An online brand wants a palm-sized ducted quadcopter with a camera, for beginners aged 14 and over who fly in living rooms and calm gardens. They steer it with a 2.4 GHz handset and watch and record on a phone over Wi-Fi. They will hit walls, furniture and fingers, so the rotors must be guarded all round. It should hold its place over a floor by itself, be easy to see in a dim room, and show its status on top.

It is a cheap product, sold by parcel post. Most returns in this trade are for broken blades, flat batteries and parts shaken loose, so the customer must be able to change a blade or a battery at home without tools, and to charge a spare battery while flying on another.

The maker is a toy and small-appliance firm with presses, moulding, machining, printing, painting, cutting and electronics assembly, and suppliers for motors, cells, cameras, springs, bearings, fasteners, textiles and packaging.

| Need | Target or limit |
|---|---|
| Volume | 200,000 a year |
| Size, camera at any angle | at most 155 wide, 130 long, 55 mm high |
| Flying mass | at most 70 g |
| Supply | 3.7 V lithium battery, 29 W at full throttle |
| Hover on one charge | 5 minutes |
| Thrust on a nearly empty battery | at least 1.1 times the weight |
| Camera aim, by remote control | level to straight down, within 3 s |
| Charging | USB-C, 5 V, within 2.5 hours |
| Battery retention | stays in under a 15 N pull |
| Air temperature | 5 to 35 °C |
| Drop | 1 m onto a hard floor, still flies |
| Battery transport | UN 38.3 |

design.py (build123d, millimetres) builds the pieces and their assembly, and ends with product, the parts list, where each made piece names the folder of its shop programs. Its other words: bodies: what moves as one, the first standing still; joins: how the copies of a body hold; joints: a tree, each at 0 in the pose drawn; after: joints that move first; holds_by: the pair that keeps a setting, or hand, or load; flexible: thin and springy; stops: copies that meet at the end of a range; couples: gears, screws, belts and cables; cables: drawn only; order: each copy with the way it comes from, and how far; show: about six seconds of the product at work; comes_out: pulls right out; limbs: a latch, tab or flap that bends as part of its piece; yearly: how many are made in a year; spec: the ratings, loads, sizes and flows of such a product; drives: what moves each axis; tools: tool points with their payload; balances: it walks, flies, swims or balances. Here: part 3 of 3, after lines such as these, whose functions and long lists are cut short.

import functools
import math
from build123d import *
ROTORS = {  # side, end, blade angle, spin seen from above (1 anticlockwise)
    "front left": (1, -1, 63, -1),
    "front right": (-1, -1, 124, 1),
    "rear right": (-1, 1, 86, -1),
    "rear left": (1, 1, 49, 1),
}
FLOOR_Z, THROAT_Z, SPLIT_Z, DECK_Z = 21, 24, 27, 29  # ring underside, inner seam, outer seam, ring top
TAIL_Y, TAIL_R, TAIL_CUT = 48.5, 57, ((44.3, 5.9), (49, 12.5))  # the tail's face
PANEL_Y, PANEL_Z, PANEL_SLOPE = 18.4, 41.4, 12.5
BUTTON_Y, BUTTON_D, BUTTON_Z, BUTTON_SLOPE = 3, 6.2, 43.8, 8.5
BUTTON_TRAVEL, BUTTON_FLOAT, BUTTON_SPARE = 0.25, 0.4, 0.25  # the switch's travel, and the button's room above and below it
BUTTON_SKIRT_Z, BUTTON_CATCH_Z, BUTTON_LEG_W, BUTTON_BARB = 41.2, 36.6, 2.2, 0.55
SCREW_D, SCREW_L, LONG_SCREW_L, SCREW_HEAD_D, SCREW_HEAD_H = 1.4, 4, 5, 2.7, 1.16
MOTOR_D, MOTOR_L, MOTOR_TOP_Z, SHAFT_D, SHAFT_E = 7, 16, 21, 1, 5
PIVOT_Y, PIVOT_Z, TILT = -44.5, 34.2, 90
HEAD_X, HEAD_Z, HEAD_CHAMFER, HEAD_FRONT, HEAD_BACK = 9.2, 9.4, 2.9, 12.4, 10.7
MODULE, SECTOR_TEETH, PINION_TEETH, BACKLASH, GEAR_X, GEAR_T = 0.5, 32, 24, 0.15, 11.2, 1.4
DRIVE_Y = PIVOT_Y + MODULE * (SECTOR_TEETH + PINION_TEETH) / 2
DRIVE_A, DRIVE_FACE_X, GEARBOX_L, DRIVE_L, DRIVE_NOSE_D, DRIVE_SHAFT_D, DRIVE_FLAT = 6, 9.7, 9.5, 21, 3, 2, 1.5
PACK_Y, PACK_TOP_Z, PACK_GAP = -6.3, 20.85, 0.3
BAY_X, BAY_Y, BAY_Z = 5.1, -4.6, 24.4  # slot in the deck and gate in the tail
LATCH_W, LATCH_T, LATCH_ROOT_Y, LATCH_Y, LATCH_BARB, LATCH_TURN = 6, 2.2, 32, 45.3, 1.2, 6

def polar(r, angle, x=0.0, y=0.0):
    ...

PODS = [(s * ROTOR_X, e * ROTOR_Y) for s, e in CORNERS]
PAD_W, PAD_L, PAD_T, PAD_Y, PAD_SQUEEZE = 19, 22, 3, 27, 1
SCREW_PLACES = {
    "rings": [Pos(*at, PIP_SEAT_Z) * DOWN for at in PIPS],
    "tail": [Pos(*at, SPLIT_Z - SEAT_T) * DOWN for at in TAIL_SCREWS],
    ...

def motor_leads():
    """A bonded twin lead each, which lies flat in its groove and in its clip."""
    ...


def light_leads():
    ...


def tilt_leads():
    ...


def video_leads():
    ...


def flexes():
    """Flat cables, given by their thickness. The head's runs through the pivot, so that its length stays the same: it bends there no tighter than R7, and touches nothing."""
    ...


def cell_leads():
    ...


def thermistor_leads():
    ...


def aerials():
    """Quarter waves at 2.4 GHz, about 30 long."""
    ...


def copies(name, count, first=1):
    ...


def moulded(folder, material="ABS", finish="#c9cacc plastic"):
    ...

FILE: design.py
def bought(name, grams, material, finish):
    return {"bought": name, "grams": grams, "material": material, "finish": finish}


def put(names, way=(0, 0, 1), travel=45):
    return {"put": [names] if isinstance(names, str) else names, "from": list(way), "travel": travel}


MOTOR = "coreless motor 7 x 16, shaft 1, 3.7 V, 70000 rpm unloaded, 1.8 A with its propeller, twin lead AWG 28"
GEAR_MOTOR = "micro gear motor 6 x 21, 3.7 V, 0.1 A, planetary 700:1, 40 rpm, with a slip clutch of 8 mN m"
CAMERA = "camera module OV2640, 8 x 8, JPEG encoder on the sensor, VGA at 25 frames a second, with lens and 24-way flex"
SWITCH = "tactile switch 4.2 x 3.2 x 2.5, surface mount, 4 N"
ROTOR_PROPS = ["Clockwise propeller-1", "Anticlockwise propeller-1", "Clockwise propeller-2", "Anticlockwise propeller-2"]
SCREWS = {name: copies("Screw", len(places), 1 + sum(map(len, list(SCREW_PLACES.values())[:k]))) for k, (name, places) in enumerate(SCREW_PLACES.items())}
FLIGHT_SOCKETS, FLIGHT_PLUGS = ([*copies(f"Two pin {half}", 4), f"Three pin {half}-1", f"Four pin {half}-1", *copies(f"Five pin {half}", 2)] for half in ("socket", "plug"))
UP, BELOW, BEHIND, AHEAD, SIDE = (0, 0, 1), (0, 0, -1), (0, 1, 0), (0, -1, 0), (1, 0, 0)
ROTOR_STEP = 2160

product = {
    "name": "Ducted camera quadcopter",
    "yearly": 200000,
    "pieces": {  # the PP is an impact copolymer with a sunlight stabiliser
        "Lower frame": moulded("lower_frame", "PP"),
        "Upper shell": moulded("upper_shell", "PP"),
        "Nose cowl": moulded("nose_cowl", "PP"),
        "Motor cap": moulded("motor_cap", "PP", "#b9babc plastic"),
        "Clockwise propeller": moulded("clockwise_propeller", "PA6", "#3a3a3c plastic"),
        "Anticlockwise propeller": moulded("anticlockwise_propeller", "PA6", "#3a3a3c plastic"),
        "Camera shell": moulded("camera_shell"),
        "Camera back": moulded("camera_back"),
        "Lens face": moulded("lens_face", "PC", "#262628 plastic"),
        "Trim ring": {"folder": "trim_ring", "material": "aluminium 1050-H14", "finish": "aluminium"},
        "Tilt sector": moulded("tilt_sector", "acetal (POM)", "white plastic"),
        "Tilt pinion": moulded("tilt_pinion", "PA6", "white plastic"),
        "Power button": moulded("power_button"),
        "Icon panel": moulded("icon_panel", "PC", "#1c1c1e plastic"),  # smoked: a lit icon shows through it
        "Battery case": moulded("battery_case", "PP"),
        "Battery lid": moulded("battery_lid", "PP"),
        "Cell pad": {"folder": "cell_pad", "material": "foam", "finish": "black foam"},
        "Barometer foam": {"folder": "barometer_foam", "material": "foam", "finish": "black foam"},
        "Flight board": {"folder": "flight_board", "material": "FR4", "finish": "green plastic"},
        "Video board": {"folder": "video_board", "material": "FR4", "finish": "blue plastic"},
        "Charge board": {"folder": "charge_board", "material": "FR4", "finish": "green plastic"},
        "Motor can": bought(MOTOR, 2.85, "steel, nickel plated", "nickel"),
        "Motor shaft": bought(MOTOR, 0.15, "stainless steel", "steel"),
        "Gear motor": bought(GEAR_MOTOR, 1.25, "steel and acetal", "black plastic"),
        "Gear motor shaft": bought(GEAR_MOTOR, 0.05, "acetal", "white plastic"),
        "Camera module": bought(CAMERA, 0.3, "plastic", "black plastic"),
        "Camera lens": bought(CAMERA, 0.02, "glass", "#4f7f78 glass"),
        "Flow camera": bought("optical flow camera with its own flow processor, serial port, 3.3 V, on a carrier 15.4 x 8 with 8-way flex", 0.4, "plastic and FR4", "black plastic"),
        "Light strip": {**bought("flexible LED strip 1.5 x 80, 10 blue LEDs with resistors, 3.7 V 30 mA", 0.06, "polyimide", "white plastic"), "flexible": True},
        "Two pin socket": bought("wire-to-board header, 1.25 pitch, 2 pins, 2.5 A", 0.05, "nylon and tinned brass", "white plastic"),
        "Two pin plug": bought("wire-to-board plug, 1.25 pitch, 2 pins, 2 A on leads of AWG 28", 0.04, "nylon and tinned bronze", "white plastic"),

        "Three pin socket": bought("wire-to-board header, 1.25 pitch, 3 pins, 1 A", 0.065, "nylon and tinned brass", "white plastic"),
        "Three pin plug": bought("wire-to-board plug, 1.25 pitch, 3 pins, 1 A", 0.055, "nylon and tinned bronze", "white plastic"),
        "Four pin socket": bought("wire-to-board header, 1.25 pitch, 4 pins, 1 A", 0.08, "nylon and tinned brass", "white plastic"),
        "Four pin plug": bought("wire-to-board plug, 1.25 pitch, 4 pins, 1 A", 0.07, "nylon and tinned bronze", "white plastic"),
        "Five pin socket": bought("wire-to-board header, 1.25 pitch, 5 pins, 1 A", 0.095, "nylon and tinned brass", "white plastic"),
        "Five pin plug": bought("wire-to-board plug, 1.25 pitch, 5 pins, 1 A", 0.085, "nylon and tinned bronze", "white plastic"),
        "Camera socket": bought("flex connector, 0.5 pitch, 24 ways", 0.07, "plastic and tinned bronze", "black plastic"),
        "Flex socket": bought("flex connector, 0.5 pitch, 8 ways", 0.03, "plastic and tinned bronze", "black plastic"),
        "Battery plug": bought("battery connector, board plug, 2 pointed pins of 1 mm, 9 A", 0.3, "nylon and gilt brass", "black plastic"),
        "Battery socket": bought("battery connector, board socket, 2 recessed contacts with funnels, 9 A", 0.35, "nylon and gilt brass", "black plastic"),
        "USB socket": bought("USB-C receptacle, power only, 6 pins, 5 V", 0.4, "stainless steel", "steel"),
        "Barometer": bought("pressure sensor BMP280, 2 x 2.5, surface mount, 3 V", 0.01, "steel can", "steel"),
        "Switch": bought(SWITCH, 0.04, "plastic and steel", "steel"),
        "Switch plunger": bought(SWITCH, 0.01, "plastic", "black plastic"),
        "Cell": bought("lithium polymer pouch cell 752235, 3.7 V, 420 mAh, 25 C", 11, "cell in aluminium foil", "aluminium"),
        "Thermistor": bought("film thermistor, 10k NTC, with two leads", 0.02, "polyimide", "orange plastic"),
        "Screw": {"bought": f"TAPPING {SCREW_D}x{SCREW_L}"},
        "Long screw": {"bought": f"TAPPING {SCREW_D}x{LONG_SCREW_L}"},
    },
    "bodies": {
        "frame": ["Lower frame-1"],
        **{name: [f"Motor shaft-{k + 1}", ROTOR_PROPS[k]] for k, name in enumerate(ROTORS)},
        "camera": ["Camera shell-1", "Camera back-1", "Lens face-1", "Trim ring-1", "Camera module-1", "Camera lens-1", "Tilt sector-1", *SCREWS["head"]],
        "pinion": ["Gear motor shaft-1", "Tilt pinion-1"],
        "button": ["Power button-1", "Switch plunger-1"],
        "battery": ["Battery case-1", "Battery lid-1", "Cell-1", "Thermistor-1", "Cell pad-1", "Charge board-1", "Battery socket-1", "USB socket-1", *copies("Long screw", 4)],
    },
    "joins": [
        *[[f"Motor can-{k}", "Lower frame-1", "press"] for k in range(1, 5)],
        *[[f"Motor cap-{k}", "Lower frame-1", "snap"] for k in range(1, 5)],
        *[[prop, f"Motor shaft-{k + 1}", "press"] for k, prop in enumerate(ROTOR_PROPS)],
        *[[strip_, "Lower frame-1", "press"] for strip_ in copies("Light strip", 4)],  # the LEDs glow through the ring's thin wall
        ["Icon panel-1", "Upper shell-1", "snap"],
        ["Power button-1", "Upper shell-1", "snap"],
        ["Lens face-1", "Camera shell-1", "glue"],
        ["Trim ring-1", "Lens face-1", "glue"],
        ["Camera module-1", "Camera shell-1", "glue"],
        ["Tilt sector-1", "Camera shell-1", "press"],
        ["Tilt pinion-1", "Gear motor shaft-1", "press"],
        ["Power button-1", "Switch plunger-1", "rests"],
        *[[part_, "Flight board-1", "solder"] for part_ in [*FLIGHT_SOCKETS, "Battery plug-1", "Switch-1", "Barometer-1"]],
        *[[part_, "Video board-1", "solder"] for part_ in ["Four pin socket-2", "Camera socket-1", "Flex socket-1"]],
        *[[part_, "Charge board-1", "solder"] for part_ in ["Battery socket-1", "USB socket-1"]],
        # Each plug is held by the friction of its contacts and a bump on its housing, and pulls out by hand
        *[[plug_, socket_, "press"] for plug_, socket_ in zip([*FLIGHT_PLUGS, "Four pin plug-2"], [*FLIGHT_SOCKETS, "Four pin socket-2"])],
        ["Barometer foam-1", "Flight board-1", "glue"],
        ["Thermistor-1", "Cell-1", "glue"],
        ["Cell pad-1", "Cell-1", "glue"],
    ],
    "joints": [
        *[{"name": f"{name} rotor", "type": "hinge", "on": "frame", "moves": name, "at": [*at, MOTOR_TOP_Z], "axis": [0, 0, 1]} for name, at in zip(ROTORS, PODS)],
        {"name": "tilt", "type": "hinge", "on": "frame", "moves": "camera", "at": [0, PIVOT_Y, PIVOT_Z], "axis": [1, 0, 0], "range": [0, TILT]},
        {"name": "tilt pinion", "type": "hinge", "on": "frame", "moves": "pinion", "at": [DRIVE_FACE_X, DRIVE_Y, PIVOT_Z], "axis": [1, 0, 0]},
        # The plunger follows the button only downward, and stays in the switch when the button floats up
        {"name": "power", "type": "slide", "on": "frame", "moves": "button", "at": [0, BUTTON_Y, BUTTON_SKIRT_Z], "axis": [0, 0, -1], "range": [-BUTTON_FLOAT, BUTTON_TRAVEL], "holds_by": ["Switch plunger-1", "Switch-1"]},
        {"name": "battery", "type": "slide", "on": "frame", "moves": "battery", "at": [0, PAD_Y, FLOOR_Z], "axis": [0, 1, 0], "range": [0, 58], "comes_out": True,
         "after": {"latch": LATCH_TURN}},
    ],
    "limbs": [{"name": "latch", "of": "Battery lid-1", "box": [[-LATCH_W / 2 - 0.4, LATCH_ROOT_Y, PACK_TOP_Z - LATCH_T - 0.3], [LATCH_W / 2 + 0.4, TAIL_Y + 2, BAY_Z + LATCH_BARB + 0.4]],
               "at": [0, LATCH_ROOT_Y, PACK_TOP_Z - LATCH_T / 2], "axis": [-1, 0, 0], "range": [0, LATCH_TURN]}],
    "stops": [
        {"joint": "tilt", "at": 0, "between": ["Camera back-1", "Nose cowl-1"]},
        {"joint": "tilt", "at": TILT, "between": ["Camera shell-1", "Lower frame-1"]},
        {"joint": "power", "at": -BUTTON_FLOAT, "between": ["Power button-1", "Upper shell-1"]},
        {"joint": "power", "at": BUTTON_TRAVEL, "between": ["Switch plunger-1", "Switch-1"]},
        {"joint": "battery", "at": 0, "between": ["Battery lid-1", "Lower frame-1"]},
    ],
    "couples": [{"follows": "tilt pinion", "drive": "tilt", "ratio": -SECTOR_TEETH / PINION_TEETH, "between": ["Tilt pinion-1", "Tilt sector-1"]}],
    # On a full cell a warm motor reaches 44000 rpm with 0.8 mN m and 1.8 A, and lifts 23 g: 1.5 times the 62 g in all, and 1.23 times on a cell that is nearly empty.
    # Hovering takes 36000 rpm and 4.5 A from the cell, for five minutes. The peak is a motor's stall torque, which the current limit allows only for milliseconds.
    # The tilt motor is pulsed down to a quarter of its speed; its gearing holds the angle.
    "drives": [
        *[{"joint": f"{name} rotor", "by": [f"Motor can-{k + 1}", f"Motor shaft-{k + 1}"], "rated": 0.0008, "peak": 0.0029, "speed": 44000 * 6, "brake": False} for k, name in enumerate(ROTORS)],
        {"joint": "tilt", "by": ["Gear motor-1", "Gear motor shaft-1"], "rated": 0.005, "peak": 0.009, "speed": 45, "brake": False},
    ],
    "tools": [{"on": "Lens face-1", "at": [0, PIVOT_Y - HEAD_FRONT, PIVOT_Z], "payload_kg": 0}],
    "balances": True,
    # Rails. Cell, 3.7 V, 10.5 A at most: two leads to the charge board (USB-C 5 V charger of 250 mA, its light, a thermistor on the cell, protection that opens at about 14 A), battery socket and plug to the flight board.
    #   VBAT, 7.8 A at full throttle and 8.6 A with all four motors at their limit: four rotor motors, the tilt bridge, the ring and icon lights, and the video board.
    #   3.0 V, 0.05 A, from the flight board's regulator: controller, gyro, barometer and radio, and the shunt amplifier behind a switch that is open while the drone is off.
    #   3.3 V, 0.2 A and 0.3 in bursts, from the video board's step-up converter and regulator: Wi-Fi processor and both cameras. The board's 0.7 W warm it by about 42 K at rest, in air from the chin's vents.
    # Each rotor motor: a low-side MOSFET with pull-down, flyback diode and shunt, a two pin plug, a twin lead under the wide strut. The controller reads the shunt through an amplifier, and holds it to 2 A.
    # Tilt motor: a bridge of four MOSFETs and a three pin plug. Ring lights: one MOSFET, a five pin plug a side, both wired alike. Video board: supply, enable and serial line on four leads.
    # Cameras: a flex each. The power button wakes the controller; the handset's stop key, a lost link, or a motor that is held to its limit by short pulses for 0.2 s turns all gates off.
    "cables": [*motor_leads(), *light_leads(), *tilt_leads(), *video_leads(), *flexes(), *cell_leads(), *thermistor_leads(), *aerials()],
    "order": [
        {"put": ["Lower frame-1"]},
        *[put([f"Motor can-{k}", f"Motor shaft-{k}"]) for k in range(1, 5)],
        put(copies("Motor cap", 4)),
        put(copies("Light strip", 4)),
        put("Flow camera-1"),
        put(SCREWS["eye"]),
        {"group": "video", "steps": [{"put": ["Video board-1"]}, put("Camera socket-1", AHEAD, 10), put(["Flex socket-1", "Four pin socket-2"], BEHIND, 10), put("Four pin plug-2", BEHIND, 10)]},
        put("@video"),
        put(["Gear motor-1", "Gear motor shaft-1"]),
        {"group": "head", "steps": [
            {"put": ["Camera shell-1"]}, put(["Camera module-1", "Camera lens-1"], BEHIND, 25), put("Camera back-1", BEHIND, 25), put(SCREWS["head"], BEHIND, 15),
            put("Lens face-1", AHEAD, 10), put("Trim ring-1", AHEAD, 10), put("Tilt sector-1", SIDE, 10)]},
        put("@head"),  # both flexes are then plugged in from above
        put("Tilt pinion-1", SIDE, 10),
        {"group": "flight", "steps": [{"put": ["Flight board-1"]}, put(FLIGHT_SOCKETS, UP, 10), put(["Switch-1", "Switch plunger-1"], UP, 10), put("Battery plug-1", BELOW, 10), put("Barometer-1", UP, 10), put("Barometer foam-1", UP, 10)]},
        put("@flight"),
        put(SCREWS["board"]),
        put(FLIGHT_PLUGS),
        {"group": "top", "steps": [{"put": ["Upper shell-1"]}, put("Icon panel-1", (0, *(round(v, 3) for v in polar(1, 90 - PANEL_SLOPE))), 12)]},
        put("@top"),  # the frame stays upright until shell and cowl have shut everything in
        put("Nose cowl-1"),
        put(SCREWS["rings"] + SCREWS["tail"] + SCREWS["cowl"], BELOW, 35),
        put("Power button-1", UP, 20),
        put(ROTOR_PROPS, UP, 15),
        {"group": "charger", "steps": [{"put": ["Charge board-1"]}, put(["Battery socket-1", "USB socket-1"], UP, 10)]},
        {"group": "pack", "steps": [{"put": ["Battery case-1"]}, put("Cell-1", UP, 20), put("Thermistor-1", UP, 20), put("Cell pad-1", UP, 20), put("@charger", UP, 20), put("Battery lid-1", UP, 20), put(copies("Long screw", 4), UP, 20)]},
        put("@pack", BEHIND, 60),
    ],
    "show": [
        {"move": {"power": BUTTON_TRAVEL}, "seconds": 0.3},
        {"move": {"power": 0}, "light": True, "seconds": 0.3},
        *[{"move": {"tilt": tilt, **{f"{name} rotor": spin * ROTOR_STEP * (k + 1) for name, (*_, spin) in ROTORS.items()}}, "seconds": 2, "steady": True} for k, tilt in enumerate((0, TILT, 0))],
    ],
    "spec": {
        "size": [140, 113, 47],
        "grams": 62,
        "volts": 3.7,
        "watts": 29,
        "run_hours": 0.083,
    },
}
